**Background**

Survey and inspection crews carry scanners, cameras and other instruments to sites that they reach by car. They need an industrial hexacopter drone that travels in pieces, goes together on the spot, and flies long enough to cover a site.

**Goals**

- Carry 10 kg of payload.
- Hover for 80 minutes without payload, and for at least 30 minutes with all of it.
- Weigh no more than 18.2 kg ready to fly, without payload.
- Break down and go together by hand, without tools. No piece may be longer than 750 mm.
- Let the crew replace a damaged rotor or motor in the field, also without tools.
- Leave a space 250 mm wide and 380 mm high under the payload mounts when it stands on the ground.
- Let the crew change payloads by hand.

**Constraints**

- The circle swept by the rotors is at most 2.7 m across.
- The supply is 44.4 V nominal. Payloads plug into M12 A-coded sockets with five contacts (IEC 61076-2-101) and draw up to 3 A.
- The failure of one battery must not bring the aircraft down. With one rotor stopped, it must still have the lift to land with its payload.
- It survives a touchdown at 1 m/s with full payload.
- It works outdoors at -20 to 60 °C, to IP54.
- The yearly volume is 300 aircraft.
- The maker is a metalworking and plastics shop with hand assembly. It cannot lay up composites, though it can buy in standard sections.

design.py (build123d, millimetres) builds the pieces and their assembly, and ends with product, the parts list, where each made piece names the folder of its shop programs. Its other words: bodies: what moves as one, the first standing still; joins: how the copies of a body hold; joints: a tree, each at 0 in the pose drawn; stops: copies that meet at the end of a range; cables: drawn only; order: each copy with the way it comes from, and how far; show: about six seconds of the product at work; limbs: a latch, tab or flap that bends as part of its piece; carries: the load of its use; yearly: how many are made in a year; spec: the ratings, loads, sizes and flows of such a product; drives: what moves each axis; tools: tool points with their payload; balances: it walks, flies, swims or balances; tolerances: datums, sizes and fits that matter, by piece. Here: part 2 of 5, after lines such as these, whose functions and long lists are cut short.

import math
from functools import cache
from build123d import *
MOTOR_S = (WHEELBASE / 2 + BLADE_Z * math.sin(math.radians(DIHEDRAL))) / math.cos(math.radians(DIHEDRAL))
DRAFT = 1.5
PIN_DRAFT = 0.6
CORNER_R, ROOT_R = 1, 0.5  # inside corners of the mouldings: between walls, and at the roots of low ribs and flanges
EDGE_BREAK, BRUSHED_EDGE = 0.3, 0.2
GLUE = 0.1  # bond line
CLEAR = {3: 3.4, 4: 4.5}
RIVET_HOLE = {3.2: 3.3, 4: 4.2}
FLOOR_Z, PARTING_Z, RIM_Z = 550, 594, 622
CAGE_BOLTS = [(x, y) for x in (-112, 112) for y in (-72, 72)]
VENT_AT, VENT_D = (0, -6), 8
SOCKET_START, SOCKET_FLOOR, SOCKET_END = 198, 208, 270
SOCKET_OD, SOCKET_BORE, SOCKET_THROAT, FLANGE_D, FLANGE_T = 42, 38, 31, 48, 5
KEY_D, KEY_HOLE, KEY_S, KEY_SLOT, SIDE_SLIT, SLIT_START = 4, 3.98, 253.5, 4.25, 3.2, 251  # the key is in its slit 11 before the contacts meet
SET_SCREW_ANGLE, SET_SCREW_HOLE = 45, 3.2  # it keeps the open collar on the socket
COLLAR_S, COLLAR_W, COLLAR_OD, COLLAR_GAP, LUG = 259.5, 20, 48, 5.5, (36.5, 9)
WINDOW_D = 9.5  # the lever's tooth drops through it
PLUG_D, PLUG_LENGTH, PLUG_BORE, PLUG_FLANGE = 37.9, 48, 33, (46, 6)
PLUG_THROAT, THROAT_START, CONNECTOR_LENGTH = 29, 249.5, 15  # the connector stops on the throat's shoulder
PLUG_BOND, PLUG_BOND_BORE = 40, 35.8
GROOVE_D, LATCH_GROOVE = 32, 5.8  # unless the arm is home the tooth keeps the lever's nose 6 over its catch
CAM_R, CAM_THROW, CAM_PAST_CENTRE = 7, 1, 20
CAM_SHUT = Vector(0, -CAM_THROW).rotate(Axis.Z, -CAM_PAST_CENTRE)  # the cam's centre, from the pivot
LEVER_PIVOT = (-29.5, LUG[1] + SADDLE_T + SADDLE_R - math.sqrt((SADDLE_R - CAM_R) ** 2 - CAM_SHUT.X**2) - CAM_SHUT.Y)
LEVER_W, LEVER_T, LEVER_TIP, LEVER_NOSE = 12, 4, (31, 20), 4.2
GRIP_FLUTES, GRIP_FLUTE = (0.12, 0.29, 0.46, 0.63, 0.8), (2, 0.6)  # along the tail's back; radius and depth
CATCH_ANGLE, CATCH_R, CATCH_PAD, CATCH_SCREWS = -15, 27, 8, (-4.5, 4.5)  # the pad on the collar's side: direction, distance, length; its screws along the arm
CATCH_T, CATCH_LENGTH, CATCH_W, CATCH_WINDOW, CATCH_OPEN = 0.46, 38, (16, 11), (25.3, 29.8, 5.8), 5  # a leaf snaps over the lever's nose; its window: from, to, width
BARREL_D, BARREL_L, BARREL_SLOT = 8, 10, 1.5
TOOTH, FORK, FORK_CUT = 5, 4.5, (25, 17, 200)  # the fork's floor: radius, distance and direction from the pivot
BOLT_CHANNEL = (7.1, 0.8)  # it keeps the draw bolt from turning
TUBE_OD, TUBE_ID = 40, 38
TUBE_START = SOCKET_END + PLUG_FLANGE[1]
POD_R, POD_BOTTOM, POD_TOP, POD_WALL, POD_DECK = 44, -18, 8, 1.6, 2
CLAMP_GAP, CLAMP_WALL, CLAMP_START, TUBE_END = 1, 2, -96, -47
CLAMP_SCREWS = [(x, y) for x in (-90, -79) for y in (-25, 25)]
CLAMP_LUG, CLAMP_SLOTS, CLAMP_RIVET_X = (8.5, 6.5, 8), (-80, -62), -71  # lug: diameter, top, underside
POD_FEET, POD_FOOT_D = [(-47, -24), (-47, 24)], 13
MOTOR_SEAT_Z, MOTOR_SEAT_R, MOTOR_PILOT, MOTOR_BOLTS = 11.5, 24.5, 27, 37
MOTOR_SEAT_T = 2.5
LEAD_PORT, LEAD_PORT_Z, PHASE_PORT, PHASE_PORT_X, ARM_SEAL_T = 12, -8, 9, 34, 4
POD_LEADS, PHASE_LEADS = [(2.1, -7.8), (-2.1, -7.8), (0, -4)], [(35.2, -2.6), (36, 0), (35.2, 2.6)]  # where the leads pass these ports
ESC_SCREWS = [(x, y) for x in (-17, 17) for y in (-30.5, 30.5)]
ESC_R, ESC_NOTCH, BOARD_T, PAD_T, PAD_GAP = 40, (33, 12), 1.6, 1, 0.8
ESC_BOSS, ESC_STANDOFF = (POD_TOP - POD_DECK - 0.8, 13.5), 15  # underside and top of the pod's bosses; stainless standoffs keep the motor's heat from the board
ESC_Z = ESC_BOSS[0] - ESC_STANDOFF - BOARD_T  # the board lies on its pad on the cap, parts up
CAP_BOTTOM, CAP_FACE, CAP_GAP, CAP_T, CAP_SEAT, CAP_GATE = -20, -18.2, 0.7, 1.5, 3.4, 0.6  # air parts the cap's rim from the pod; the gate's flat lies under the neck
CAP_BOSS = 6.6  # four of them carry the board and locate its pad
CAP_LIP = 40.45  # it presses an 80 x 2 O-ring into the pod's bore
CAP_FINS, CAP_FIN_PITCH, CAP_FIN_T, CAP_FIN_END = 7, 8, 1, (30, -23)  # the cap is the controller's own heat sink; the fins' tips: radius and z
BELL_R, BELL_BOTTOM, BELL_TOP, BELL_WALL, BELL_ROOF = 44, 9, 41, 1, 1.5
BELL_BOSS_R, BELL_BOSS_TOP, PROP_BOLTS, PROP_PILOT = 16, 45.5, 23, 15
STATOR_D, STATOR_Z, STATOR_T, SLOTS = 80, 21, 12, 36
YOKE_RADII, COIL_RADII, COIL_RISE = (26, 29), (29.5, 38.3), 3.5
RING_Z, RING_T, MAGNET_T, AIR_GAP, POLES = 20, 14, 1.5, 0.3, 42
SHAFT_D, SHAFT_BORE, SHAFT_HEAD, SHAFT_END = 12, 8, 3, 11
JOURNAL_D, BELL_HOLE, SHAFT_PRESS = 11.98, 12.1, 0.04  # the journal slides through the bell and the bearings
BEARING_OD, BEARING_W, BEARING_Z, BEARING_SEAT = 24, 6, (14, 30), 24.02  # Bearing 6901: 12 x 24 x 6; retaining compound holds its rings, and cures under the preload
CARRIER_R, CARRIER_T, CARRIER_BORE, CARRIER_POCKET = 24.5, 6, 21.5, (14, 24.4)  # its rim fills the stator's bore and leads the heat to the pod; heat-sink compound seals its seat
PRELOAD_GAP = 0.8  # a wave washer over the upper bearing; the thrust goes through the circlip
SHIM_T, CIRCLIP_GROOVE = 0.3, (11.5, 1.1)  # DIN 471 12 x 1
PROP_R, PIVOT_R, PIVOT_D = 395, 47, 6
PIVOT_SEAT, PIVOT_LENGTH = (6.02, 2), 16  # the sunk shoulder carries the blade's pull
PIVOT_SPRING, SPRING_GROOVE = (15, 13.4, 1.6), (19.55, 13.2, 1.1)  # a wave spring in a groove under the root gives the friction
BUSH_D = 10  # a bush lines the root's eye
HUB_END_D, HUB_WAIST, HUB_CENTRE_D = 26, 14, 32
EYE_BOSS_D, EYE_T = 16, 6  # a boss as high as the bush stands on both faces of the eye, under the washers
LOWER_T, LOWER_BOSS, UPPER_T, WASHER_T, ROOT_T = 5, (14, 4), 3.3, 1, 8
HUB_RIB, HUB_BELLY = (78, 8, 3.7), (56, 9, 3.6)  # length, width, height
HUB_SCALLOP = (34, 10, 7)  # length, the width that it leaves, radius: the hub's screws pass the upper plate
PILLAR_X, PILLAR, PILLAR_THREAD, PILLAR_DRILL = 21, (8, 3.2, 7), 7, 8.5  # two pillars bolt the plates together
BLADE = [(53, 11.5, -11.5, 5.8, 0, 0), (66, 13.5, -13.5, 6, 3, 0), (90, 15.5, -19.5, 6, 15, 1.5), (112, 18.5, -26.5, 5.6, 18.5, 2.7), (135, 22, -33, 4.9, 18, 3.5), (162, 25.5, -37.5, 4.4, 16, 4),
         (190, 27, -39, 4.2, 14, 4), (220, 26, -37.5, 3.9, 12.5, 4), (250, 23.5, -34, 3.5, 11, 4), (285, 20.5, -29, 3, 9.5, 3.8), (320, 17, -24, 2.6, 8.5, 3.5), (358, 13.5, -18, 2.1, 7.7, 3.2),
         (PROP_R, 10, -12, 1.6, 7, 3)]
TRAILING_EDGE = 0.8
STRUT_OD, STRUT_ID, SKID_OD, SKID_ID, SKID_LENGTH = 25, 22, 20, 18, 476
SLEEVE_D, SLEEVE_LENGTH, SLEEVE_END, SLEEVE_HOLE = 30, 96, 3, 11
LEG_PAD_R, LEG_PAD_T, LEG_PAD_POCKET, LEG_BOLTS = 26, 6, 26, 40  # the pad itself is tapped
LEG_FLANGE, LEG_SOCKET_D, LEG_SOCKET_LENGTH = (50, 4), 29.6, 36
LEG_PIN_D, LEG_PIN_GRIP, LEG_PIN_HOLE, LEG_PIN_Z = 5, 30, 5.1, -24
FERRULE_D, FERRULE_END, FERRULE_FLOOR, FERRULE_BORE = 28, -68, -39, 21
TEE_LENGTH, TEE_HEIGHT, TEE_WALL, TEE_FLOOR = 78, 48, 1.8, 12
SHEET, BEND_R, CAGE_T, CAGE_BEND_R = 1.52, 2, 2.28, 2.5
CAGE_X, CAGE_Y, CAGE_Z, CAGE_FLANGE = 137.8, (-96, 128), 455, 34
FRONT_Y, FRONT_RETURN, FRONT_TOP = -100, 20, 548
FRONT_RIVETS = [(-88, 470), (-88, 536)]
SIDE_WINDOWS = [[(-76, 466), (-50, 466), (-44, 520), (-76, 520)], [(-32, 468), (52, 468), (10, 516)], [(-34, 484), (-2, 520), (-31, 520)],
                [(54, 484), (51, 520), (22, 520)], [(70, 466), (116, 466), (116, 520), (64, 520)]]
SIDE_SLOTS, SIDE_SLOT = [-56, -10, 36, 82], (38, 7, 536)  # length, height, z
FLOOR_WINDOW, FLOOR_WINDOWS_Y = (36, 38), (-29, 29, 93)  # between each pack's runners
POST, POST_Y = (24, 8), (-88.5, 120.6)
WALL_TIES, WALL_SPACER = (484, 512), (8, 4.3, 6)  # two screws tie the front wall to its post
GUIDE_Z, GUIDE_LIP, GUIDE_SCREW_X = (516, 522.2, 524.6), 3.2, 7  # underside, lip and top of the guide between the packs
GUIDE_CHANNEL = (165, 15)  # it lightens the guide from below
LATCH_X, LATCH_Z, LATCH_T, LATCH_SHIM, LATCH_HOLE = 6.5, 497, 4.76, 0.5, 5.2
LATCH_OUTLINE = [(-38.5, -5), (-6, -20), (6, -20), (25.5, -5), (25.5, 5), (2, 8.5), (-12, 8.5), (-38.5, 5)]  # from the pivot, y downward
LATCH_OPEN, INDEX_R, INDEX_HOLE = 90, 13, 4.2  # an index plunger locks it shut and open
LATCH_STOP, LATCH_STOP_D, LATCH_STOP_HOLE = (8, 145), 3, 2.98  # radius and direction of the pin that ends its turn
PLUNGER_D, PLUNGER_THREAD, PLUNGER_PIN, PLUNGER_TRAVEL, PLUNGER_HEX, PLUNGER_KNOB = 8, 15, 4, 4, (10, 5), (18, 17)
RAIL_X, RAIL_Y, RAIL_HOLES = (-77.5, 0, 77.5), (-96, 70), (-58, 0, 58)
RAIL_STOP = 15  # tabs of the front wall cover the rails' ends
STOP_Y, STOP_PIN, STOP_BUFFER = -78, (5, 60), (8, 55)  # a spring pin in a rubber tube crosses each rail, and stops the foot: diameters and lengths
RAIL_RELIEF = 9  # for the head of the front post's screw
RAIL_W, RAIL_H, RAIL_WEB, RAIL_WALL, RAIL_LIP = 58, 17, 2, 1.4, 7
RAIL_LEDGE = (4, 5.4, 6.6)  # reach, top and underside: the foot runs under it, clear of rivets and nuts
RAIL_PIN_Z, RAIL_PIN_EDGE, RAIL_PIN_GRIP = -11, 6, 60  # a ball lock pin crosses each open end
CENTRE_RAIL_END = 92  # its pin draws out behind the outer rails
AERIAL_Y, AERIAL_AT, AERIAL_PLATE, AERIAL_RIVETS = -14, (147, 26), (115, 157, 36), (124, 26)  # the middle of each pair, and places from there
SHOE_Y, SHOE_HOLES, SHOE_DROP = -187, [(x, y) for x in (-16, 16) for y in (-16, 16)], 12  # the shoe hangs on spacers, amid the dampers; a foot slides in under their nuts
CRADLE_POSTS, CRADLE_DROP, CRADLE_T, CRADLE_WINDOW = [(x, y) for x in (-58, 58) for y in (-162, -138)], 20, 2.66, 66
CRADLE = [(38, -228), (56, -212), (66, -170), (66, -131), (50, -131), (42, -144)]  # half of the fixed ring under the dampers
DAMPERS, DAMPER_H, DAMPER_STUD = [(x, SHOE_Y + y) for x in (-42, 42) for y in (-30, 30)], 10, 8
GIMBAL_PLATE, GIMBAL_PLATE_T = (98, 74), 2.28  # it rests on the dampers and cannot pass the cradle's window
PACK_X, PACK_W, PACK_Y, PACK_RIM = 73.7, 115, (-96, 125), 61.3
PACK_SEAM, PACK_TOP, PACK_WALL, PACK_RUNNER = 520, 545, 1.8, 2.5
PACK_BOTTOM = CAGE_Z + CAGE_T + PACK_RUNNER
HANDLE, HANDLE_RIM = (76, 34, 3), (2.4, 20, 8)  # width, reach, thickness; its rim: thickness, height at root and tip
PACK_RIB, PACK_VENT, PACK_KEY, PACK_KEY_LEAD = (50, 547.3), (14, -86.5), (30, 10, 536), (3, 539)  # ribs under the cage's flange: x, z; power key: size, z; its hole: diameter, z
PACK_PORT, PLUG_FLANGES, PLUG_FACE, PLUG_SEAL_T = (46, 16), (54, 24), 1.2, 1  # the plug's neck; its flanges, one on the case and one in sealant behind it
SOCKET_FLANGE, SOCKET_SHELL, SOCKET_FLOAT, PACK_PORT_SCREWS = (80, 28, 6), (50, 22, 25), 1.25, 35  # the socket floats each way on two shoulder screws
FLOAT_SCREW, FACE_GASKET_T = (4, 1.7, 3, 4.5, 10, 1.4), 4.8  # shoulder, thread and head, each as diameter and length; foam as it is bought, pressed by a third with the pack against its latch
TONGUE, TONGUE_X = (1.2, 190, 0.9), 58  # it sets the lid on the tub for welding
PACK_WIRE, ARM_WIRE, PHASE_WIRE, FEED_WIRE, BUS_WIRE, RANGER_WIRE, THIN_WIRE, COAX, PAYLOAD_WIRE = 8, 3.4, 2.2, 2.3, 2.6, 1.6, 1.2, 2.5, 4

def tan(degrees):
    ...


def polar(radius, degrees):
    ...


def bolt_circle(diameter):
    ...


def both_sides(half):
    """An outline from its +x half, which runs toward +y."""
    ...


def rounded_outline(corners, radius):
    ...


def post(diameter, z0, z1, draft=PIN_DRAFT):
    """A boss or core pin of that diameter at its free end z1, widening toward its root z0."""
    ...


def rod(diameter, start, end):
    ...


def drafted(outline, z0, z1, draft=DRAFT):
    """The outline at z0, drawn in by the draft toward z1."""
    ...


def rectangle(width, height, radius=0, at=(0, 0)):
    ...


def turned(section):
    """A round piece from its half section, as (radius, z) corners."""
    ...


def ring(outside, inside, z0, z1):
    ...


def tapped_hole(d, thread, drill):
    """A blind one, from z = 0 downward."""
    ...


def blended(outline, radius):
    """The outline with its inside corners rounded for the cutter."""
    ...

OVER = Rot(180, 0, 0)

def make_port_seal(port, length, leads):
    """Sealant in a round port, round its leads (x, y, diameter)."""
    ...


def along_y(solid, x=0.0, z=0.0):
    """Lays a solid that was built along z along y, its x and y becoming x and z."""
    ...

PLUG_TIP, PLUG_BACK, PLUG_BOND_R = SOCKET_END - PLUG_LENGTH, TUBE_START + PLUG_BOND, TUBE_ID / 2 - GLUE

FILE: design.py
PLUG_OUTSIDE = [(PLUG_D / 2 - 0.6, PLUG_TIP), (PLUG_D / 2, PLUG_TIP + 1.5), (PLUG_D / 2, SOCKET_END), (PLUG_FLANGE[0] / 2, SOCKET_END), (PLUG_FLANGE[0] / 2, TUBE_START - 2),
                (PLUG_FLANGE[0] / 2 - 2, TUBE_START), (PLUG_BOND_R, TUBE_START), (PLUG_BOND_R, PLUG_BACK - 0.5), (PLUG_BOND_R - 0.5, PLUG_BACK)]
CONNECTOR_END, THROAT_END = PLUG_TIP + CONNECTOR_LENGTH, COLLAR_S + LATCH_GROOVE / 2 + 1.5
PLUG_INSIDE = [(PLUG_BORE / 2 + 0.4, PLUG_TIP), (PLUG_BORE / 2, PLUG_TIP + 0.4), (PLUG_BORE / 2, THROAT_START), (PLUG_THROAT / 2, THROAT_START), (PLUG_THROAT / 2, THROAT_END),
               (PLUG_BORE / 2, THROAT_END + 2), (PLUG_BORE / 2, SOCKET_END), (PLUG_BOND_BORE / 2, TUBE_START + 2), (PLUG_BOND_BORE / 2, PLUG_BACK)]


def make_arm_plug():
    with BuildPart() as plug:
        add(turned([*PLUG_OUTSIDE, *reversed(PLUG_INSIDE)]))
        add(ring(PLUG_D + 2, GROOVE_D, COLLAR_S - LATCH_GROOVE / 2, COLLAR_S + LATCH_GROOVE / 2), mode=Mode.SUBTRACT)
        add(rod(KEY_HOLE, (0, 0, KEY_S), (0, -PLUG_D, KEY_S)), mode=Mode.SUBTRACT)
    return plug.part


def collar_outline():
    r, corner = COLLAR_OD / 2, Vector(CATCH_R, CATCH_PAD / 2)
    tangent = math.degrees(math.atan2(corner.Y, corner.X) + math.acos(r / corner.length))
    with BuildSketch() as outline:
        with BuildLine(Rot(0, 0, CATCH_ANGLE)):
            ThreePointArc(polar(r, tangent), (-r, 0), polar(r, -tangent))
            Polyline(polar(r, -tangent), (corner.X, -corner.Y), (corner.X, corner.Y), polar(r, tangent))
        make_face()
        add(rectangle(LUG[0], 2 * LUG[1], 1.5, at=(-LUG[0] / 2, 0)))
    return blended(outline.sketch, 2.5)


def make_arm_collar():
    with BuildPart() as collar:
        extrude(collar_outline(), amount=COLLAR_W / 2, both=True)
        Cylinder(SOCKET_OD / 2 + 0.02, COLLAR_W, mode=Mode.SUBTRACT)
        with Locations((-LUG[0], 0)):
            Box(2 * LUG[0], COLLAR_GAP, COLLAR_W, mode=Mode.SUBTRACT)
        add(rod(CLEAR[4], (LEVER_PIVOT[0], -20, 0), (LEVER_PIVOT[0], 20, 0)), mode=Mode.SUBTRACT)
        with Locations((LEVER_PIVOT[0], -LUG[1])):
            Box(BOLT_CHANNEL[0], 2 * BOLT_CHANNEL[1], COLLAR_W, mode=Mode.SUBTRACT)
        add(rod(WINDOW_D, (0, 0, 0), (0, COLLAR_OD, 0)), mode=Mode.SUBTRACT)
        add(rod(3, (0, 0, 0), (*polar(COLLAR_OD, SET_SCREW_ANGLE), 0)), mode=Mode.SUBTRACT)
        add([rod(3, (0, 0, z), (*polar(COLLAR_OD, CATCH_ANGLE), z)) for z in CATCH_SCREWS], mode=Mode.SUBTRACT)
    return collar.part


def lever_outline(toothed=False):
    """Cam, band and tail. Shut, the cam stands past its dead centre, the band lies on the collar and the nose in the catch."""
    inner, outer, tip = COLLAR_OD / 2, COLLAR_OD / 2 + LEVER_T, Vector(LEVER_TIP)
    back = Edge.make_line(tip + (0, 1.5), polar(outer, 80))
    with BuildSketch() as outline:
        with BuildLine():
            ThreePointArc(polar(inner, 142), polar(inner, 105), polar(inner, 66))
            Line(polar(inner, 66), tip - (0, 1.5))
            ThreePointArc(tip - (0, 1.5), tip + (1.5, 0), tip + (0, 1.5))
            Line(tip + (0, 1.5), polar(outer, 80))
            ThreePointArc(polar(outer, 80), polar(outer, 105), polar(outer, 128))
            Polyline(polar(outer, 128), Vector(LEVER_PIVOT) + (0, 4.5), LEVER_PIVOT, polar(inner, 142))
        make_face()
        with Locations(CAM_SHUT + LEVER_PIVOT):
            Circle(CAM_R)
        with Locations(*[back @ share + (back % share).rotate(Axis.Z, -90) * (GRIP_FLUTE[0] - GRIP_FLUTE[1]) for share in GRIP_FLUTES]):
            Circle(GRIP_FLUTE[0], mode=Mode.SUBTRACT)
        if toothed:
            add(rectangle(TOOTH, 10, 1, at=(0, GROOVE_D / 2 + 5.15)))
            with Locations(tip):
                Polygon((0, -1.5), (LEVER_NOSE - 1, -1.5), (LEVER_NOSE, -0.2), (LEVER_NOSE, 1.5), (0, 1.5), align=None)
    return blended(outline.sketch, 1.7)


FORK_CENTRE = Vector(LEVER_PIVOT) + polar(FORK_CUT[1], FORK_CUT[2])


def make_clamp_lever():
    with BuildPart() as lever:
        extrude(lever_outline(), amount=LEVER_W / 2, both=True)
        extrude(lever_outline(toothed=True), amount=TOOTH / 2, both=True)  # the tooth locks the plug, and the catch holds the nose
        with Locations(LEVER_PIVOT):
            Cylinder(BARREL_D / 2 + 0.05, LEVER_W, mode=Mode.SUBTRACT)
        with Locations(FORK_CENTRE):
            Cylinder(FORK_CUT[0], FORK, mode=Mode.SUBTRACT)
    return lever.part


def catch_outline():
    """Along x from its screws. It leans away from the lever, so the nose slides down it and snaps into the window."""
    (root, top), (start, end, width) = CATCH_W, CATCH_WINDOW
    half = [(-CATCH_PAD / 2, root / 2), (CATCH_PAD / 2, root / 2), (CATCH_LENGTH, top / 2)]
    with BuildSketch() as outline:
        add(rounded_outline([*[(x, -y) for x, y in half], *reversed(half)], 2))
        add(rectangle(end - start, width, 0.3, at=((start + end) / 2, 0)), mode=Mode.SUBTRACT)
        with Locations(*[(0, y) for y in CATCH_SCREWS]):
            Circle(1.6, mode=Mode.SUBTRACT)
    return outline.sketch


def make_lever_catch():
    with BuildPart() as catch:
        extrude(catch_outline(), amount=CATCH_T)
    return catch.part


def make_arm_tube():
    """Bought to length; the rivet's hole is drilled through the clamp cap, once the motor stands upright."""
    end = MOTOR_S + TUBE_END - 0.3
    with BuildPart() as tube:
        add(ring(TUBE_OD, TUBE_ID, TUBE_START, end))
        add(rod(RIVET_HOLE[3.2], (0, 0, MOTOR_S + CLAMP_RIVET_X), (0, TUBE_OD, MOTOR_S + CLAMP_RIVET_X)), mode=Mode.SUBTRACT)
    return tube.part


# ---- Pod

CLAMP_R = TUBE_OD / 2 + CLAMP_WALL


def clamp_half(side):
    """The outside of the upper (1) or lower (-1) half of the tube clamp, with its screw lugs."""
    face, start, end = side * CLAMP_GAP / 2, CLAMP_START, TUBE_END + CLAMP_WALL
    with BuildPart() as half:
        add(rod(2 * CLAMP_R, (start - 1, 0, 0), (end + 1, 0, 0)))
        add(drafted(rectangle(end - start, 60, at=((start + end) / 2, 0)), face, side * 25), mode=Mode.INTERSECT)
        add(drafted(rectangle(end - start - 2, 49, 2, at=((start + end) / 2, 0)), face, face + side * 2.5))
        with Locations(*CLAMP_SCREWS):
            add(post(CLAMP_LUG[0], face, CLAMP_LUG[1] if side > 0 else -CLAMP_LUG[2], DRAFT))
    return half.part


def tube_seat(side):
    """What the die leaves free for the tube, up to its end stop."""
    with BuildPart() as seat:
        add(rod(TUBE_OD, (CLAMP_START - 8, 0, 0), (TUBE_END + 2, 0, 0)))
        split(bisect_by=Plane((TUBE_END - 0.3, 0, side * TUBE_OD / 2), z_dir=(1, 0, side * tan(2))), keep=Keep.BOTTOM)
    return seat.part


@cache
def pod_outside():
    seam = -CLAMP_GAP / 2
    with BuildPart() as outside:
        add(turned([(0, POD_BOTTOM), (POD_R - 0.4, POD_BOTTOM), (POD_R, seam), (POD_R - 0.3, POD_TOP - 0.5), (POD_R - 0.8, POD_TOP), (MOTOR_SEAT_R + 2.5, POD_TOP),
                    (MOTOR_SEAT_R, MOTOR_SEAT_Z), (0, MOTOR_SEAT_Z)]))
        add(clamp_half(-1))
        add(drafted(rectangle(18, 26, 2, at=(TUBE_END + 8, 0)), seam, POD_BOTTOM + 1))  # neck
        add(drafted(rounded_outline([(-72, -23.5), (-20, -37), (-20, 37), (-72, 23.5)], 2), seam, seam - 2.2))  # side ridges
        with Locations(*POD_FEET):
            add(post(POD_FOOT_D, seam, CAP_BOTTOM, DRAFT))
        with Locations(*ESC_SCREWS):
            add(post(6.4, POD_TOP - 1, ESC_BOSS[1], 2))
        add(tube_seat(-1), mode=Mode.SUBTRACT)
    return outside.part


def phase_port():
    return Pos(PHASE_PORT_X, 0) * post(PHASE_PORT, POD_TOP - POD_DECK - 1, POD_TOP + 1, 3)


@cache
def pod_room():
    deck, inner = POD_TOP - POD_DECK, POD_R - 0.4 - POD_WALL
    with BuildPart() as room:
        add(turned([(0, POD_BOTTOM - 1), (inner + 0.8, POD_BOTTOM - 1), (inner, POD_BOTTOM + 0.6), (inner - 0.6, deck - 1), (inner - 1.6, deck), (MOTOR_SEAT_R + 0.8, deck), (MOTOR_SEAT_R - 1.3, MOTOR_SEAT_Z - MOTOR_SEAT_T),
                    (0, MOTOR_SEAT_Z - MOTOR_SEAT_T)]))
        with Locations(*ESC_SCREWS):
            add(post(6.4, deck + 1, ESC_BOSS[0], 3), mode=Mode.SUBTRACT)
        add(post(MOTOR_PILOT - 1, deck, MOTOR_SEAT_Z + 1, 3))
        add(phase_port())
        with Locations(*[(x, 1.025 * y) for x, y in POD_FEET]):
            add(post(POD_FOOT_D - 6.2, CAP_BOTTOM - 1, -3.5, 2.5))
    return room.part


def make_pod():
    with BuildPart() as pod:
        add(pod_outside())
        add(pod_room(), mode=Mode.SUBTRACT)
        Cylinder(MOTOR_PILOT / 2, 30, mode=Mode.SUBTRACT)
        for spots, diameter in ((bolt_circle(MOTOR_BOLTS), CLEAR[4]), (ESC_SCREWS, 3), (CLAMP_SCREWS, 3)):
            with Locations(*spots):
                Cylinder(diameter / 2, 30, mode=Mode.SUBTRACT)
        add(rod(LEAD_PORT, (TUBE_END - 3, 0, LEAD_PORT_Z), (-POD_R + 6, 0, LEAD_PORT_Z)), mode=Mode.SUBTRACT)
    return pod.part


def make_arm_lead_seal(port, z):
    """Round the supply pair and the bus, in the tube's end or the pod's port at that height."""
    return make_port_seal(port, ARM_SEAL_T, [(y, lead_z - z, d) for (y, lead_z), d in zip(POD_LEADS, (ARM_WIRE, ARM_WIRE, BUS_WIRE))])


def make_phase_seal():
    """Sealant round the three motor leads."""
    with BuildPart() as seal:
        add(phase_port())
        split(bisect_by=Plane.XY.offset(POD_TOP - POD_DECK), keep=Keep.TOP)
        with Locations(*PHASE_LEADS):
            Cylinder(PHASE_WIRE / 2, 30, mode=Mode.SUBTRACT)
    return seal.part


@cache
def clamp_cap_outside():
    with BuildPart() as outside:
        add(clamp_half(1))
        for x in CLAMP_SLOTS:
            add(drafted(rectangle(4, 21, 1.9, at=(x, 0)), CLAMP_R + 1, 14, 3), mode=Mode.SUBTRACT)
    return outside.part


def make_clamp_cap():
    with BuildPart() as cap:
        add(clamp_cap_outside())
        add(tube_seat(1), mode=Mode.SUBTRACT)
        for spots, diameter in ((CLAMP_SCREWS, CLEAR[3]), ([(CLAMP_RIVET_X, 0)], RIVET_HOLE[3.2])):
            with Locations(*spots):
                Cylinder(diameter / 2, 60, mode=Mode.SUBTRACT)
    return cap.part


CAP_RIM, CAP_TOP, CAP_SCREW_Z = POD_BOTTOM - CAP_GAP, ESC_Z - PAD_GAP, ESC_Z - CAP_SEAT


@cache
def pod_cap_casting():
    """An upturned cup with fins in it. The O-ring lies between its lip, its shoulder and the pod's bore."""
    ceiling, inside, (reach, tips) = CAP_TOP - CAP_T, CAP_LIP - CAP_T, CAP_FIN_END
    with BuildPart() as cap:
        with Locations(*[(0, (k - (CAP_FINS - 1) / 2) * CAP_FIN_PITCH) for k in range(CAP_FINS)]):
            add(drafted(rectangle(2 * POD_R, CAP_FIN_T), tips, ceiling + 0.5, -2))
        add(turned([(0, tips), (reach, tips), (inside + 0.5, CAP_BOTTOM + 0.5), (inside + 0.5, CAP_TOP), (0, CAP_TOP)]), mode=Mode.INTERSECT)
        add(turned([(0, ceiling), (inside - 1, ceiling), (inside - 0.2, ceiling - 0.8), (inside, CAP_BOTTOM), (POD_R - 0.9, CAP_BOTTOM), (POD_R - 0.4, CAP_RIM), (CAP_LIP + 1.3, CAP_RIM), (CAP_LIP + 1.1, CAP_FACE),
                    (CAP_LIP, CAP_FACE), (CAP_LIP - 0.1, CAP_TOP - 0.6), (CAP_LIP - 0.7, CAP_TOP), (0, CAP_TOP)]))
        with Locations(*ESC_SCREWS):
            add([post(CAP_BOSS, CAP_TOP - 1, ESC_Z, 3), post(7.4, CAP_TOP - 1, CAP_SCREW_Z, 3)])
        split(bisect_by=Plane.YZ.offset(CAP_GATE + 0.4 - POD_R), keep=Keep.TOP)
    return cap.part


def make_pod_cap():
    with BuildPart() as cap:
        add(pod_cap_casting())
        with Locations(*ESC_SCREWS):
            Cylinder(CLEAR[3] / 2, -2 * CAP_BOTTOM, mode=Mode.SUBTRACT)
    return cap.part


def esc_outline():
    with BuildSketch() as outline:
        Circle(ESC_R)
        add(rectangle(20, ESC_NOTCH[1], 2, at=(ESC_NOTCH[0] + 10, 0)), mode=Mode.SUBTRACT)
    return outline.sketch


def board(outline, screws):
    with BuildPart() as bare:
        extrude(outline, amount=BOARD_T)
        with Locations(*screws):
            Cylinder(1.6, 10, mode=Mode.SUBTRACT)
    return bare.part


def make_motor_controller():
    return board(esc_outline(), ESC_SCREWS)


def thermal_pad_outline():
    with BuildSketch() as outline:
        Circle(ESC_R - 0.5)
        with Locations(*ESC_SCREWS):
            Circle(CAP_BOSS / 2 + 0.1, mode=Mode.SUBTRACT)
    return outline.sketch


def make_thermal_pad():
    with BuildPart() as pad:
        extrude(thermal_pad_outline(), amount=PAD_T)
    return pad.part


# ---- Motor

CARRIER_TOP, CARRIER_FOOT = BEARING_Z[1] + BEARING_W, MOTOR_SEAT_Z - 2
STATOR_TOP, STATOR_SEAT = STATOR_Z + STATOR_T, YOKE_RADII[0] - 0.02
CARRIER_OUTSIDE = [(CARRIER_POCKET[0], CARRIER_TOP), (CARRIER_POCKET[0], STATOR_TOP), (STATOR_SEAT - 0.4, STATOR_TOP), (STATOR_SEAT, STATOR_TOP - 0.8), (STATOR_SEAT, STATOR_Z), (YOKE_RADII[0] + 1, STATOR_Z),
                   (YOKE_RADII[0] + 1, STATOR_Z - 1.5), (CARRIER_R, MOTOR_SEAT_Z), (MOTOR_PILOT / 2 - 0.05, MOTOR_SEAT_Z), (MOTOR_PILOT / 2 - 0.05, CARRIER_FOOT + 0.4), (MOTOR_PILOT / 2 - 0.45, CARRIER_FOOT)]
CARRIER_INSIDE = [(BEARING_OD / 2 + 0.4, CARRIER_TOP), (BEARING_SEAT / 2, CARRIER_TOP - 0.4), (BEARING_SEAT / 2, BEARING_Z[1]), (CARRIER_BORE / 2, BEARING_Z[1]), (CARRIER_BORE / 2, BEARING_Z[0] + BEARING_W),
                  (BEARING_SEAT / 2, BEARING_Z[0] + BEARING_W), (BEARING_SEAT / 2, CARRIER_FOOT + 0.4), (BEARING_OD / 2 + 0.4, CARRIER_FOOT)]


def make_stator_carrier():
    with BuildPart() as carrier:
        add(turned([*CARRIER_OUTSIDE, *reversed(CARRIER_INSIDE)]))
        add(ring(2 * CARRIER_POCKET[1], 2 * CARRIER_POCKET[0], MOTOR_SEAT_Z + CARRIER_T, STATOR_TOP), mode=Mode.SUBTRACT)
        with Locations(*bolt_circle(MOTOR_BOLTS)):
            Cylinder(2, 50, mode=Mode.SUBTRACT)
    return carrier.part


BELL_CEILING, BELL_BORE_R = BELL_TOP - BELL_ROOF, BELL_R - BELL_WALL
BELL_OUTSIDE = [(BELL_R - EDGE_BREAK, BELL_BOTTOM), (BELL_R, BELL_BOTTOM + EDGE_BREAK), (BELL_R, BELL_TOP - 1.8), (BELL_R - 2.5, BELL_TOP), (BELL_BOSS_R, BELL_TOP),
                (BELL_BOSS_R, BELL_BOSS_TOP - EDGE_BREAK), (BELL_BOSS_R - EDGE_BREAK, BELL_BOSS_TOP)]
BELL_INSIDE = [(BELL_BORE_R + 0.3, BELL_BOTTOM), (BELL_BORE_R, BELL_BOTTOM + 0.6), (BELL_BORE_R, RING_Z + RING_T), (BELL_BORE_R - 0.8, RING_Z + RING_T), (BELL_BORE_R - 0.8, BELL_CEILING - 1),
               (BELL_BORE_R - 1.8, BELL_CEILING), (BELL_HOLE / 2, BELL_CEILING), (BELL_HOLE / 2, BELL_BOSS_TOP - 0.5), (BELL_HOLE / 2 + 0.5, BELL_BOSS_TOP)]


def make_rotor_bell():
    with BuildPart() as bell:
        add(turned([*BELL_OUTSIDE, *reversed(BELL_INSIDE)]))
        with Locations(*[(x, y, BELL_TOP) for x, y in bolt_circle(PROP_BOLTS)]):
            Cylinder(1.5, 10, mode=Mode.SUBTRACT)
    return bell.part


SHAFT_TOP, CIRCLIP_Z = BELL_BOSS_TOP + SHAFT_HEAD, BEARING_Z[0] - SHIM_T
SHAFT_OUTSIDE = [(SHAFT_D / 2 - 0.4, SHAFT_END), (JOURNAL_D / 2, SHAFT_END + 0.6), (JOURNAL_D / 2, BELL_CEILING + 0.2), ((BELL_HOLE + SHAFT_PRESS) / 2, BELL_CEILING + 0.6), ((BELL_HOLE + SHAFT_PRESS) / 2, BELL_BOSS_TOP),
                 (PROP_PILOT / 2 - 0.03, BELL_BOSS_TOP), (PROP_PILOT / 2 - 0.03, SHAFT_TOP - 0.5), (PROP_PILOT / 2 - 0.53, SHAFT_TOP)]
SHAFT_BORE_END = BELL_TOP


def make_rotor_shaft():
    with BuildPart() as shaft:
        add(turned([(SHAFT_BORE / 2, SHAFT_END), *SHAFT_OUTSIDE, (0, SHAFT_TOP), (0, SHAFT_BORE_END + SHAFT_BORE / 2 / tan(59)), (SHAFT_BORE / 2, SHAFT_BORE_END)]))
        add(ring(SHAFT_D + 2, CIRCLIP_GROOVE[0], CIRCLIP_Z - CIRCLIP_GROOVE[1], CIRCLIP_Z), mode=Mode.SUBTRACT)
    return shaft.part


SPACER = (15.5, SHAFT_D + 0.1, CARRIER_TOP + PRELOAD_GAP, BELL_CEILING)


def make_rotor_spacer():
    return ring(*SPACER)


def stator_teeth():
    with BuildSketch() as teeth:
        with PolarLocations((YOKE_RADII[1] + STATOR_D / 2) / 2 - 0.6, SLOTS):
            Rectangle(STATOR_D / 2 - YOKE_RADII[1], 2.4)
    return teeth.sketch


def make_stator_core():
    with BuildPart() as core:
        with BuildSketch(Plane.XY.offset(STATOR_Z)):
            Circle(STATOR_D / 2)
            Circle(STATOR_D / 2 - 1.2, mode=Mode.SUBTRACT)
            with PolarLocations(STATOR_D / 2, SLOTS, 180 / SLOTS):
                Rectangle(4, 1.6, mode=Mode.SUBTRACT)
            add(stator_teeth())
            Circle(YOKE_RADII[1])
            Circle(YOKE_RADII[0], mode=Mode.SUBTRACT)
        extrude(amount=STATOR_T)
    return core.part


def make_stator_winding():
    (inner, outer), low, high = COIL_RADII, STATOR_Z - COIL_RISE, STATOR_Z + STATOR_T + COIL_RISE
    with BuildPart() as winding:
        add(turned([(inner, low), (outer - 1.5, low), (outer, low + 2), (outer, high - 2), (outer - 1.5, high), (inner, high)]))
        with BuildSketch(Plane.XY.offset(low + 1)):  # the coils hang together by their lower turns
            with PolarLocations((inner + outer) / 2, SLOTS, 180 / SLOTS):
                Rectangle(12, 0.8)
        extrude(amount=high - low, mode=Mode.SUBTRACT)
        extrude(Pos(0, 0, STATOR_Z) * stator_teeth(), amount=STATOR_T, mode=Mode.SUBTRACT)
    return winding.part


def make_magnet_ring():
    bore = STATOR_D / 2 + AIR_GAP
    with BuildPart() as magnets:
        with BuildSketch(Plane.XY.offset(RING_Z)):
            Circle(BELL_BORE_R - 0.02)
            Circle(bore, mode=Mode.SUBTRACT)
            with PolarLocations(bore, POLES):
                Rectangle(2 * MAGNET_T, 1.2, mode=Mode.SUBTRACT)
        extrude(amount=RING_T)
        chamfer(magnets.faces().sort_by(Axis.Z)[-1].outer_wire().edges(), 0.4)
    return magnets.part


# ---- Propeller

PIVOTS, PILLARS = [(-PIVOT_R, 0), (PIVOT_R, 0)], [(-PILLAR_X, 0), (PILLAR_X, 0)]


def hub_outline(centre=0):
    with BuildSketch() as outline:
        Rectangle(2 * PIVOT_R, HUB_WAIST)
        with Locations(*PIVOTS):
            Circle(HUB_END_D / 2 - (2 if centre else 0))
        if centre:
            Circle(centre / 2)
    return blended(outline.sketch, 7)


def upper_hub_outline():
    length, left, radius = HUB_SCALLOP
    with BuildSketch() as outline:
        add(hub_outline())
        for side in (-1, 1):
            add(rectangle(length, 20, radius, at=(0, side * (left / 2 + 10))), mode=Mode.SUBTRACT)
    return outline.sketch

def make_lower_hub_plate():
    with BuildPart() as plate:
        extrude(hub_outline(HUB_CENTRE_D), amount=LOWER_T)
        with Locations(*PIVOTS):
            Cylinder(LOWER_BOSS[0] / 2, LOWER_BOSS[1], align=(Align.CENTER, Align.CENTER, Align.MAX))
        for spots, diameter in ((PIVOTS, 5), (bolt_circle(PROP_BOLTS) + PILLARS, CLEAR[3]), ([(0, 0)], PROP_PILOT)):
            with Locations(*spots):
                Cylinder(diameter / 2, 20, mode=Mode.SUBTRACT)
        with Locations(*[(x, y, LOWER_T) for x, y in PIVOTS]):
            Cylinder(PIVOT_SEAT[0] / 2, 2 * PIVOT_SEAT[1], mode=Mode.SUBTRACT)
            add(ring(*SPRING_GROOVE[:2], -SPRING_GROOVE[2], 1), mode=Mode.SUBTRACT)
    return plate.part


def make_upper_hub_plate():
    with BuildPart() as plate:
        extrude(upper_hub_outline(), amount=UPPER_T)
        with BuildSketch(Plane.XY.offset(UPPER_T)):
            SlotOverall(*HUB_RIB[:2])
        extrude(amount=HUB_RIB[2])
        with BuildSketch():
            SlotOverall(*HUB_BELLY[:2])
        extrude(amount=-HUB_BELLY[2])
        with Locations(*PIVOTS):
            Cylinder(PIVOT_D / 2 + 0.025, 20, mode=Mode.SUBTRACT)
        add([Pos(x, y, -HUB_BELLY[2]) * OVER * tapped_hole(3, PILLAR_THREAD, PILLAR_DRILL) for x, y in PILLARS], mode=Mode.SUBTRACT)
    return plate.part


def blade_points(row, side):
    """A section from its leading to its trailing edge, in the blade's frame: the back (1) or the face (-1)."""
    radius, lead, trail, thick, pitch, camber = row
    chord, points = (lead - trail) / math.cos(math.radians(pitch)), []
    for u in (0, 0.015, 0.07, 0.18, 0.35, 0.55, 0.78, 1):
        half = 5 * (thick - 0.3 * TRAILING_EDGE) * (0.2969 * u**0.5 - 0.126 * u - 0.3516 * u**2 + 0.2843 * u**3 - 0.1036 * u**4) + u * TRAILING_EDGE / 2
        y = lead + (trail - lead) * u
        points.append(Vector(radius - PIVOT_R, y, y * tan(pitch) + 4 * camber / 100 * chord * (u * (1 - u) - 0.2) + side * half))
    return points


def blade_section(row):
    back, face = blade_points(row, 1), blade_points(row, -1)
    return Wire([Edge.make_spline([*reversed(back), *face[1:]], parameters=list(range(15))), Edge.make_line(face[-1], back[-1])])


@cache
def make_anticlockwise_blade():
    r, half, boss, top = HUB_END_D / 2, EYE_T / 2, EYE_BOSS_D / 2, ROOT_T / 2
    with BuildPart() as blade:
        loft([Face(blade_section(row)) for row in BLADE])
        upper = [(r - 0.15, half - 1), (r - 1, half), (boss, half), (boss - 0.5, top), (0, top)]
        add(turned([*[(x, -z) for x, z in reversed(upper)], (r, 0), *upper]))
        add(post(BUSH_D + 0.04, top, -top, 0.5), mode=Mode.SUBTRACT)
    return blade.part


def make_clockwise_blade():
    with BuildPart() as blade:
        add(mirror(make_anticlockwise_blade(), Plane.XZ, mode=Mode.PRIVATE))
    return blade.part


# ---- Legs

LEG_SOCKET_OUTSIDE = [(LEG_SOCKET_D / 2 - 0.5, -LEG_SOCKET_LENGTH), (LEG_SOCKET_D / 2, 0.5 - LEG_SOCKET_LENGTH), (LEG_SOCKET_D / 2, -LEG_FLANGE[1] - 0.8), (LEG_SOCKET_D / 2 + 0.8, -LEG_FLANGE[1]),
                      (LEG_FLANGE[0] / 2 - 0.5, -LEG_FLANGE[1]), (LEG_FLANGE[0] / 2, 0.5 - LEG_FLANGE[1]), (LEG_FLANGE[0] / 2, 0)]
LEG_SOCKET_INSIDE = [(STRUT_OD / 2 + 0.5, -LEG_SOCKET_LENGTH), (STRUT_OD / 2, 0.8 - LEG_SOCKET_LENGTH), (STRUT_OD / 2, 0)]


def leg_pin_hole():
    return rod(LEG_PIN_HOLE, (0, -20, LEG_PIN_Z), (0, 20, LEG_PIN_Z))


def make_leg_socket():
    with BuildPart() as socket:
        add(turned([*LEG_SOCKET_OUTSIDE, *reversed(LEG_SOCKET_INSIDE)]))
        add(leg_pin_hole(), mode=Mode.SUBTRACT)
        with Locations(*bolt_circle(LEG_BOLTS)):
            Cylinder(CLEAR[4] / 2, 12, mode=Mode.SUBTRACT)
    return socket.part


FERRULE_OUTSIDE = [(STRUT_OD / 2 - 0.6, -2), (STRUT_OD / 2 - 0.03, -3.2), (STRUT_OD / 2 - 0.03, -LEG_SOCKET_LENGTH), (FERRULE_D / 2, -LEG_SOCKET_LENGTH), (FERRULE_D / 2, FERRULE_END + 0.5), (FERRULE_D / 2 - 0.5, FERRULE_END)]
FERRULE_INSIDE = [(FERRULE_BORE / 2, -2), (FERRULE_BORE / 2, FERRULE_FLOOR), (STRUT_OD / 2 + GLUE, FERRULE_FLOOR), (STRUT_OD / 2 + GLUE, FERRULE_END + 0.3), (STRUT_OD / 2 + GLUE + 0.3, FERRULE_END)]


def make_leg_ferrule():
    with BuildPart() as ferrule:
        add(turned([*FERRULE_OUTSIDE, *reversed(FERRULE_INSIDE)]))
        add(leg_pin_hole(), mode=Mode.SUBTRACT)
    return ferrule.part


def tee_outside():
    sleeve, neck = SKID_OD / 2 + GLUE + TEE_WALL + 0.2, STRUT_OD / 2 + GLUE + TEE_WALL
    with BuildPart() as outside:
        add(rod(2 * sleeve, (0, -TEE_LENGTH / 2, 0), (0, TEE_LENGTH / 2, 0)))
        add(turned([(0, 1), (sleeve - 1, 1), (neck, TEE_FLOOR - 1), (neck, TEE_HEIGHT), (0, TEE_HEIGHT)]))
    return outside.part


def tee_cores():
    """The bores for the skid, from both ends, and for the strut."""
    skid = along_y(post(SKID_OD + GLUE, TEE_LENGTH / 2 + 10, 0, 0.55))
    with BuildPart() as strut:
        add(post(STRUT_OD + GLUE, TEE_HEIGHT + 10, TEE_FLOOR, 0.55))
        for x in (-9.3, 9.3):  # pockets where the walls meet
            add(drafted(rectangle(3.4, 9, 1.6, at=(x, 0)), TEE_FLOOR + 1, TEE_FLOOR - 3, 5))
    return [skid, skid.mirror(Plane.XZ), strut.part]


def make_t_fitting():
    with BuildPart() as tee:
        add(tee_outside())
        add(tee_cores(), mode=Mode.SUBTRACT)
    return tee.part


def sleeve_outside():
    with BuildPart() as outside:
        add(rod(SLEEVE_D, (0, 0, 0), (0, 0, SLEEVE_LENGTH)))
        fillet(outside.edges().group_by(Axis.Z)[-1], 2.5)
    return outside.part


def sleeve_room():
    return turned([(0, -1), (SKID_OD / 2, -1), (SKID_OD / 2, SLEEVE_LENGTH - SLEEVE_END), (SLEEVE_HOLE / 2, SLEEVE_LENGTH - SLEEVE_END), (SLEEVE_HOLE / 2, SLEEVE_LENGTH + 1), (0, SLEEVE_LENGTH + 1)])


def make_skid_sleeve():
    with BuildPart() as sleeve:
        add(sleeve_outside())
        add(sleeve_room(), mode=Mode.SUBTRACT)
    return sleeve.part


# ---- Cage and payload mounts


def cage_side_cuts():
    """The openings of a side, in (y, z)."""
    with BuildSketch() as cuts:
        for window in SIDE_WINDOWS:
            add(rounded_outline(window, 3))
        with Locations(*[(y, SIDE_SLOT[2]) for y in SIDE_SLOTS]):
            SlotOverall(*SIDE_SLOT[:2])
        with Locations(*FRONT_RIVETS):
            Circle(RIVET_HOLE[3.2] / 2)
    return cuts.sketch


AERIAL_PLATE_RIVETS = [(side * AERIAL_RIVETS[0], AERIAL_Y + end * AERIAL_RIVETS[1]) for side in (-1, 1) for end in (-1, 1)]
RAIL_RIVETS = [(x, y) for x in RAIL_X for y in RAIL_HOLES]


def cage_floor_cuts():
    with BuildSketch() as cuts:
        with Locations(*CAGE_BOLTS):  # for the driver
            Circle(4.5)
        with Locations(*[(x, y) for x in RAIL_X[::2] for y in FLOOR_WINDOWS_Y]):
            RectangleRounded(*FLOOR_WINDOW, 8)
        with Locations(*RAIL_RIVETS, *AERIAL_PLATE_RIVETS):
            Circle(RIVET_HOLE[4] / 2)
        with Locations(*[(0, y) for y in POST_Y]):
            Circle(CLEAR[4] / 2)
    return cuts.sketch


def make_cage():
    height, length = FLOOR_Z - CAGE_Z, CAGE_Y[1] - CAGE_Y[0]
    with BuildPart() as cage:
        with BuildSketch(Plane.XZ.offset(-CAGE_Y[0])):
            with Locations((0, CAGE_Z + height / 2)):
                RectangleRounded(2 * CAGE_X, height, CAGE_BEND_R + CAGE_T)
                RectangleRounded(2 * (CAGE_X - CAGE_T), height - 2 * CAGE_T, CAGE_BEND_R, mode=Mode.SUBTRACT)
            with Locations((0, FLOOR_Z)):
                Rectangle(2 * (CAGE_X - CAGE_FLANGE), 10, mode=Mode.SUBTRACT)
        extrude(amount=-length)
        extrude(Plane.YZ * cage_side_cuts(), amount=CAGE_X + 1, both=True, mode=Mode.SUBTRACT)
        extrude(Pos(0, 0, CAGE_Z) * cage_floor_cuts(), amount=CAGE_T, mode=Mode.SUBTRACT)
        with Locations(*[(x, y, FLOOR_Z) for x, y in CAGE_BOLTS]):
            Cylinder(CLEAR[4] / 2, 6, mode=Mode.SUBTRACT)
    return cage.part


FRONT_X = CAGE_X + SHEET + 0.05


def front_wall_cuts():
    """The openings of the front wall, in (x, z)."""
    with BuildSketch() as cuts:
        for x in (-PACK_X, PACK_X):
            add(rectangle(*[size + 2 * SOCKET_FLOAT + 0.5 for size in PLUG_FLANGES], 3, at=(x, PACK_SEAM)))
            with Locations((x - PACK_PORT_SCREWS, PACK_SEAM), (x + PACK_PORT_SCREWS, PACK_SEAM)):
                Circle(FLOAT_SCREW[0] / 2 + SOCKET_FLOAT)
        with Locations((0, CAGE_Z + 14)):
            Circle(7)
        with Locations((0, CAGE_Z + 46), (0, CAGE_Z + 68)):
            SlotOverall(56, 7)
        with Locations(*[(0, z) for z in WALL_TIES]):
            Circle(CLEAR[4] / 2)
    return cuts.sketch


def rail_stops():
    """In (x, z)."""
    with BuildSketch() as stops:
        with Locations(*[(x, CAGE_Z) for x in RAIL_X]):
            RectangleRounded(RAIL_W, 2 * RAIL_STOP, 3)
    return stops.sketch


def make_front_wall():
    with BuildPart() as wall:
        with BuildSketch(Plane.XY.offset(CAGE_Z)):
            add(rectangle(2 * FRONT_X, 100, BEND_R + SHEET, at=(0, FRONT_Y + 50)))
            add(rectangle(2 * (FRONT_X - SHEET), 100, BEND_R, at=(0, FRONT_Y + SHEET + 50)), mode=Mode.SUBTRACT)
            add(rectangle(300, 2 * FRONT_RETURN, at=(0, FRONT_Y)), mode=Mode.INTERSECT)
        extrude(amount=FRONT_TOP - CAGE_Z)
        extrude(Plane.XZ.offset(-FRONT_Y) * rail_stops(), amount=-SHEET)
        extrude(Plane.XZ.offset(-FRONT_Y) * front_wall_cuts(), amount=-SHEET, mode=Mode.SUBTRACT)
        bend_lines = wall.edges().filter_by(Axis.Z).filter_by(lambda edge: abs(edge.center().X) > FRONT_X - 2 * BEND_R and edge.center().Y < FRONT_Y + 2 * BEND_R)
        chamfer(wall.edges().filter_by(lambda edge: abs(edge.length - SHEET) > 0.001 and edge not in bend_lines), BRUSHED_EDGE)
        add([rod(RIVET_HOLE[3.2], (-150, y, z), (150, y, z)) for y, z in FRONT_RIVETS], mode=Mode.SUBTRACT)
    return wall.part


POST_FOOT = CAGE_Z + CAGE_T
POST_LENGTH, POST_THREAD, POST_DRILL = FLOOR_Z - POST_FOOT, 10, 13
GUIDE_SCREWS, GUIDE_SINK = [(x, PACK_SEAM) for x in (-GUIDE_SCREW_X, GUIDE_SCREW_X)], 6.72  # ISO 10642 M3
INDEX_HOLES = [(LATCH_X, LATCH_Z + INDEX_R), (LATCH_X - INDEX_R, LATCH_Z)]
LATCH_STOP_AT = (LATCH_X + polar(*LATCH_STOP)[0], LATCH_Z - polar(*LATCH_STOP)[1])


def post_bar(face, holes):
    """Tapped at both ends. The guide's screws are sunk in the face toward that way of y; holes: x, z, diameter."""
    sink = (GUIDE_SINK - CLEAR[3]) / 2
    with BuildPart() as bar:
        Box(*POST, POST_LENGTH, align=(Align.CENTER, Align.CENTER, Align.MIN))
        add([end * tapped_hole(4, POST_THREAD, POST_DRILL) for end in (Pos(0, 0, POST_LENGTH), OVER)], mode=Mode.SUBTRACT)
        for x, z in GUIDE_SCREWS:
            with Locations(Pos(x, face * POST[1] / 2, z - POST_FOOT) * Rot(-90 * face, 0, 0)):
                add(turned([(0, 0), (GUIDE_SINK / 2, 0), (CLEAR[3] / 2, -sink), (CLEAR[3] / 2, -POST[1]), (0, -POST[1])]), mode=Mode.SUBTRACT)
        add([rod(d, (x, -POST[1], z - POST_FOOT), (x, POST[1], z - POST_FOOT)) for x, z, d in holes], mode=Mode.SUBTRACT)
    return bar.part


def make_cage_post():
    return post_bar(-1, [(0, z, 4) for z in WALL_TIES])


def make_latch_post():
    return post_bar(1, [(LATCH_X, LATCH_Z, 4), *[(*spot, INDEX_HOLE) for spot in INDEX_HOLES], (*LATCH_STOP_AT, LATCH_STOP_HOLE)])


GUIDE_Y = (POST_Y[0] + POST[1] / 2, POST_Y[1] - POST[1] / 2)
GUIDE_HALF = [(POST[0] / 2, GUIDE_Z[0]), (POST[0] / 2, GUIDE_Z[1]), (POST[0] / 2 + GUIDE_LIP, GUIDE_Z[1]), (POST[0] / 2 + GUIDE_LIP, GUIDE_Z[2])]


def make_pack_guide():
    """The packs' inner flanges run along it and under its lips."""
    with BuildPart() as guide:
        with BuildSketch(Plane.XZ.offset(-GUIDE_Y[0])):
            Polygon(*both_sides(GUIDE_HALF), align=None)
        extrude(amount=GUIDE_Y[0] - GUIDE_Y[1])
        with BuildSketch(Plane.XY.offset(GUIDE_Z[0])):
            with Locations((0, sum(GUIDE_Y) / 2)):
                SlotOverall(*GUIDE_CHANNEL, rotation=90)
        extrude(amount=GUIDE_Z[1] - GUIDE_Z[0], mode=Mode.SUBTRACT)
        add([Pos(x, y, z) * Rot(turn, 0, 0) * tapped_hole(3, POST_THREAD, POST_DRILL) for x, z in GUIDE_SCREWS for y, turn in zip(GUIDE_Y, (90, -90))], mode=Mode.SUBTRACT)
    return guide.part


def latch_outline():
    radius, angle = LATCH_STOP
    play = math.degrees(0.2 / radius)  # the slot is 0.4 wider than its pin, and ends on it
    with BuildSketch() as outline:
        add(rounded_outline(LATCH_OUTLINE, 4))
        SlotArc(CenterArc((0, 0), radius, angle + play, LATCH_OPEN - 2 * play, mode=Mode.PRIVATE), LATCH_STOP_D + 0.4, mode=Mode.SUBTRACT)
    return outline.sketch


def make_pack_latch():
    with BuildPart() as latch:
        extrude(latch_outline(), amount=LATCH_T)
        Cylinder(LATCH_HOLE / 2, 3 * LATCH_T, mode=Mode.SUBTRACT)
        with Locations((0, -INDEX_R)):
            Cylinder(PLUNGER_D / 2, 3 * LATCH_T, mode=Mode.SUBTRACT)
    return latch.part


RAIL_INSIDE = RAIL_W / 2 - RAIL_WALL
RAIL_HALF = [(RAIL_INSIDE, -RAIL_WEB), (RAIL_INSIDE, -RAIL_LEDGE[1]), (RAIL_INSIDE - RAIL_LEDGE[0], -RAIL_LEDGE[1]), (RAIL_INSIDE - RAIL_LEDGE[0], -RAIL_LEDGE[2]), (RAIL_INSIDE, -RAIL_LEDGE[2]),
             (RAIL_INSIDE, RAIL_WALL - RAIL_H), (RAIL_W / 2 - RAIL_LIP, RAIL_WALL - RAIL_H), (RAIL_W / 2 - RAIL_LIP, -RAIL_H), (RAIL_W / 2 - 1, -RAIL_H), (RAIL_W / 2, 1 - RAIL_H), (RAIL_W / 2, 0)]
# Each length of the profile: start, end, the holes in its web (x, y, diameter), and those across it for its pins (x, diameter)
RAIL_DRILLING, STOP_HOLE = [(x, 0, RIVET_HOLE[4]) for x in RAIL_HOLES], (STOP_Y, STOP_PIN[0])
OUTER_RAIL = (*RAIL_Y, RAIL_DRILLING, [(RAIL_Y[1] - RAIL_PIN_EDGE, LEG_PIN_HOLE), STOP_HOLE])
CENTRE_RAIL = (RAIL_Y[0], CENTRE_RAIL_END, [(POST_Y[0], 0, RAIL_RELIEF), *RAIL_DRILLING], [(CENTRE_RAIL_END - RAIL_PIN_EDGE, LEG_PIN_HOLE), STOP_HOLE])
SHOE = (-RAIL_W / 2, RAIL_W / 2, [(x, y, CLEAR[4]) for x, y in SHOE_HOLES], [(end * (RAIL_W / 2 - RAIL_PIN_EDGE), LEG_PIN_HOLE) for end in (-1, 1)])


def rail(start, end, holes, pins):
    """The slotted profile that a payload's foot slides into, along x."""
    with BuildPart() as profile:
        with BuildSketch(Plane.YZ.offset(start)):
            Polygon(*both_sides(RAIL_HALF), align=None)
        extrude(amount=end - start)
        for x, y, d in holes:
            with Locations((x, y)):
                Cylinder(d / 2, 10, mode=Mode.SUBTRACT)
        add([rod(d, (x, -RAIL_W, RAIL_PIN_Z), (x, RAIL_W, RAIL_PIN_Z)) for x, d in pins], mode=Mode.SUBTRACT)
    return profile.part


def make_payload_rail():
    return rail(*OUTER_RAIL)


def make_centre_payload_rail():
    return rail(*CENTRE_RAIL)


def make_gimbal_shoe():
    return rail(*SHOE)


def cradle_outline():
    """The dampers stand on it. The shoe lies in its window, which catches the gimbal if they tear."""
    with BuildSketch() as outline:
        add(rounded_outline(both_sides(CRADLE), 6))
        add(rectangle(CRADLE_WINDOW, CRADLE_WINDOW, 4, at=(0, SHOE_Y)), mode=Mode.SUBTRACT)
        with Locations(*DAMPERS, *CRADLE_POSTS):
            Circle(CLEAR[4] / 2, mode=Mode.SUBTRACT)
    return outline.sketch


def make_gimbal_cradle():
    with BuildPart() as cradle:
        extrude(cradle_outline(), amount=CRADLE_T)
    return cradle.part


def gimbal_plate_outline():
    length, width = GIMBAL_PLATE
    with BuildSketch() as outline:
        add(rectangle(length, width, 7))
        with Locations((-length / 2, 0), (length / 2, 0)):
            RectangleRounded(36, 36, 12, mode=Mode.SUBTRACT)
        with Locations((0, -width / 2), (0, width / 2)):
            RectangleRounded(44, 24, 9, mode=Mode.SUBTRACT)
        Circle(11, mode=Mode.SUBTRACT)
        with Locations(*[(x, y - SHOE_Y) for x, y in DAMPERS], *SHOE_HOLES):
            Circle(CLEAR[4] / 2, mode=Mode.SUBTRACT)
    return outline.sketch


def make_gimbal_plate():
    with BuildPart() as plate:
        extrude(gimbal_plate_outline(), amount=GIMBAL_PLATE_T)
    return plate.part


def aerial_plate_outline():
    inner, outer, half = AERIAL_PLATE
    with BuildSketch() as outline:
        add(rectangle(outer - inner, 2 * half, 6, at=((inner + outer) / 2, 0)))
        add(rectangle(20, 28, 5, at=(outer - 18, 0)), mode=Mode.SUBTRACT)
        for end in (-1, 1):
            with Locations((AERIAL_AT[0], end * AERIAL_AT[1])):
                Circle(3.2, mode=Mode.SUBTRACT)
            with Locations((AERIAL_RIVETS[0], end * AERIAL_RIVETS[1])):
                Circle(RIVET_HOLE[4] / 2, mode=Mode.SUBTRACT)
    return outline.sketch


def make_antenna_plate():
    with BuildPart() as plate:
        extrude(aerial_plate_outline(), amount=SHEET)
    return plate.part


# ---- Packs

PACK_MIDDLE, PACK_LENGTH = sum(PACK_Y) / 2, PACK_Y[1] - PACK_Y[0]


def pack_half(z, inset=0.0):
    """The tub's or lid's skin from the seam to z; with inset, its room."""
    way = math.copysign(1, z - PACK_SEAM)
    with BuildPart() as half:
        add(drafted(rectangle(PACK_W - 2 * inset, PACK_LENGTH - 2 * inset, 7 - inset, at=(0, PACK_MIDDLE)), PACK_SEAM - way * bool(inset), z - way * inset, 1))
        fillet(half.edges().group_by(Axis.Z)[-1 if way > 0 else 0], 3.2 - inset)
        if inset:  # the plug's opening
            add(drafted(rectangle(PACK_PORT[0] + 1.3, 12, at=(0, PACK_Y[0])), PACK_SEAM - way, PACK_SEAM + way * (PACK_PORT[1] / 2 + 0.1), 4))
        else:  # the welded flanges guide it in the cage
            add(drafted(rectangle(2 * PACK_RIM - (1.2 if way > 0 else 0), PACK_LENGTH - 20, 3, at=(0, PACK_MIDDLE)), PACK_SEAM, PACK_SEAM + way * PACK_WALL))
            fillet(half.edges(Select.NEW).filter_by(lambda edge: abs(edge.center().Z - PACK_SEAM) > 0.1), ROOT_R)
    return half.part


@cache
def pack_tub_outside():
    with BuildPart() as outside:
        add(pack_half(PACK_BOTTOM))
        for x in (-26, 26):  # runners
            add(drafted(rectangle(2, PACK_LENGTH - 16, 0.8, at=(x, PACK_MIDDLE)), PACK_BOTTOM + 0.5, PACK_BOTTOM - PACK_RUNNER))
            fillet(outside.edges(Select.NEW), ROOT_R)
        with Locations(PACK_VENT):
            add(post(VENT_D - 0.1, PACK_BOTTOM - 1, PACK_BOTTOM + PACK_WALL + 1), mode=Mode.SUBTRACT)
    return outside.part


def tongues(play=0.0):
    width, length, height = TONGUE
    return [drafted(rectangle(width + 2 * play, length + 2 * play, at=(x, PACK_MIDDLE)), PACK_SEAM + 0.3, PACK_SEAM - height - play, 5) for x in (-TONGUE_X, TONGUE_X)]


def pack_tub_room():
    with BuildPart() as room:
        add(pack_half(PACK_BOTTOM, PACK_WALL))
        add(tongues(0.1))
    return room.part


@cache
def make_pack_tub():
    with BuildPart() as tub:
        add(pack_tub_outside())
        add(pack_tub_room(), mode=Mode.SUBTRACT)
    return tub.part


def lid_rib(x):
    """It runs under the cage's flange, and starts with a ramp."""
    top, start = PACK_RIB[1], PACK_Y[0] + 8
    with BuildPart() as rib:
        add(drafted(rectangle(2, PACK_LENGTH - 16, 0.8, at=(x, PACK_MIDDLE)), PACK_TOP - 0.5, top))
        split(bisect_by=Plane((x, start + 8, top), z_dir=(0, -tan(12), 1)), keep=Keep.BOTTOM)
    return rib.part


def pack_handle():
    (width, reach, thick), (rim, root, tip), back = HANDLE, HANDLE_RIM, PACK_Y[1]
    with BuildPart() as handle:
        add(drafted(rectangle(width, 2 * reach, 14, at=(0, back)), PACK_SEAM, PACK_SEAM + root + 1, PIN_DRAFT))
        add(drafted(rectangle(width - 2 * rim, 2 * (reach - rim), 14 - rim, at=(0, back)), PACK_SEAM + thick, PACK_SEAM + root + 2, -PIN_DRAFT), mode=Mode.SUBTRACT)
        fillet(handle.edges().group_by(Axis.Z)[1], 1.5 * CORNER_R)
        split(bisect_by=Plane((0, back + reach, PACK_SEAM + tip), z_dir=(0, root - tip, reach)), keep=Keep.BOTTOM)
        add(drafted(rectangle(width - 16, 2 * reach - 16, 7, at=(0, back)), PACK_SEAM + thick + 1, PACK_SEAM - 1), mode=Mode.SUBTRACT)
        split(bisect_by=Plane.XZ.offset(PACK_WALL / 2 - back), keep=Keep.BOTTOM)
    return handle.part


@cache
def pack_lid_outside():
    with BuildPart() as outside:
        add(pack_half(PACK_TOP))
        add(pack_handle())
        fillet(outside.edges(Select.NEW).filter_by(lambda edge: edge.center().Z > PACK_SEAM + 0.1), CORNER_R)
        add([lid_rib(x) for x in (-PACK_RIB[0], PACK_RIB[0])])
        fillet(outside.edges(Select.NEW), ROOT_R)
        add(tongues())
    return outside.part


@cache
def make_pack_lid():
    with BuildPart() as lid:
        add(pack_lid_outside())
        add(pack_half(PACK_TOP, PACK_WALL), mode=Mode.SUBTRACT)
        add(rod(PACK_KEY_LEAD[0], (0, PACK_Y[1] + 1, PACK_KEY_LEAD[1]), (0, PACK_Y[1] - 4, PACK_KEY_LEAD[1])), mode=Mode.SUBTRACT)
    return lid.part


def plug_collar(y, thickness, gap=0.0):
    """A ring round the plug's neck, as large as its flanges, from y rearward."""
    with BuildPart() as collar:
        with BuildSketch(Plane.XZ.offset(-y).shift_origin((0, y, PACK_SEAM))):
            RectangleRounded(*PLUG_FLANGES, 3)
            Rectangle(*[size + 2 * gap for size in PACK_PORT], mode=Mode.SUBTRACT)
        extrude(amount=-thickness)
    return collar.part


def make_plug_seal():
    """Sealant all round the plug, between its inner flange, its neck and both halves of the case."""
    with BuildPart() as seal:
        add(plug_collar(PACK_Y[0] + 0.4, PACK_WALL + PLUG_SEAL_T - 0.4))
        add([make_pack_tub(), make_pack_lid()], mode=Mode.SUBTRACT)
    return seal.part
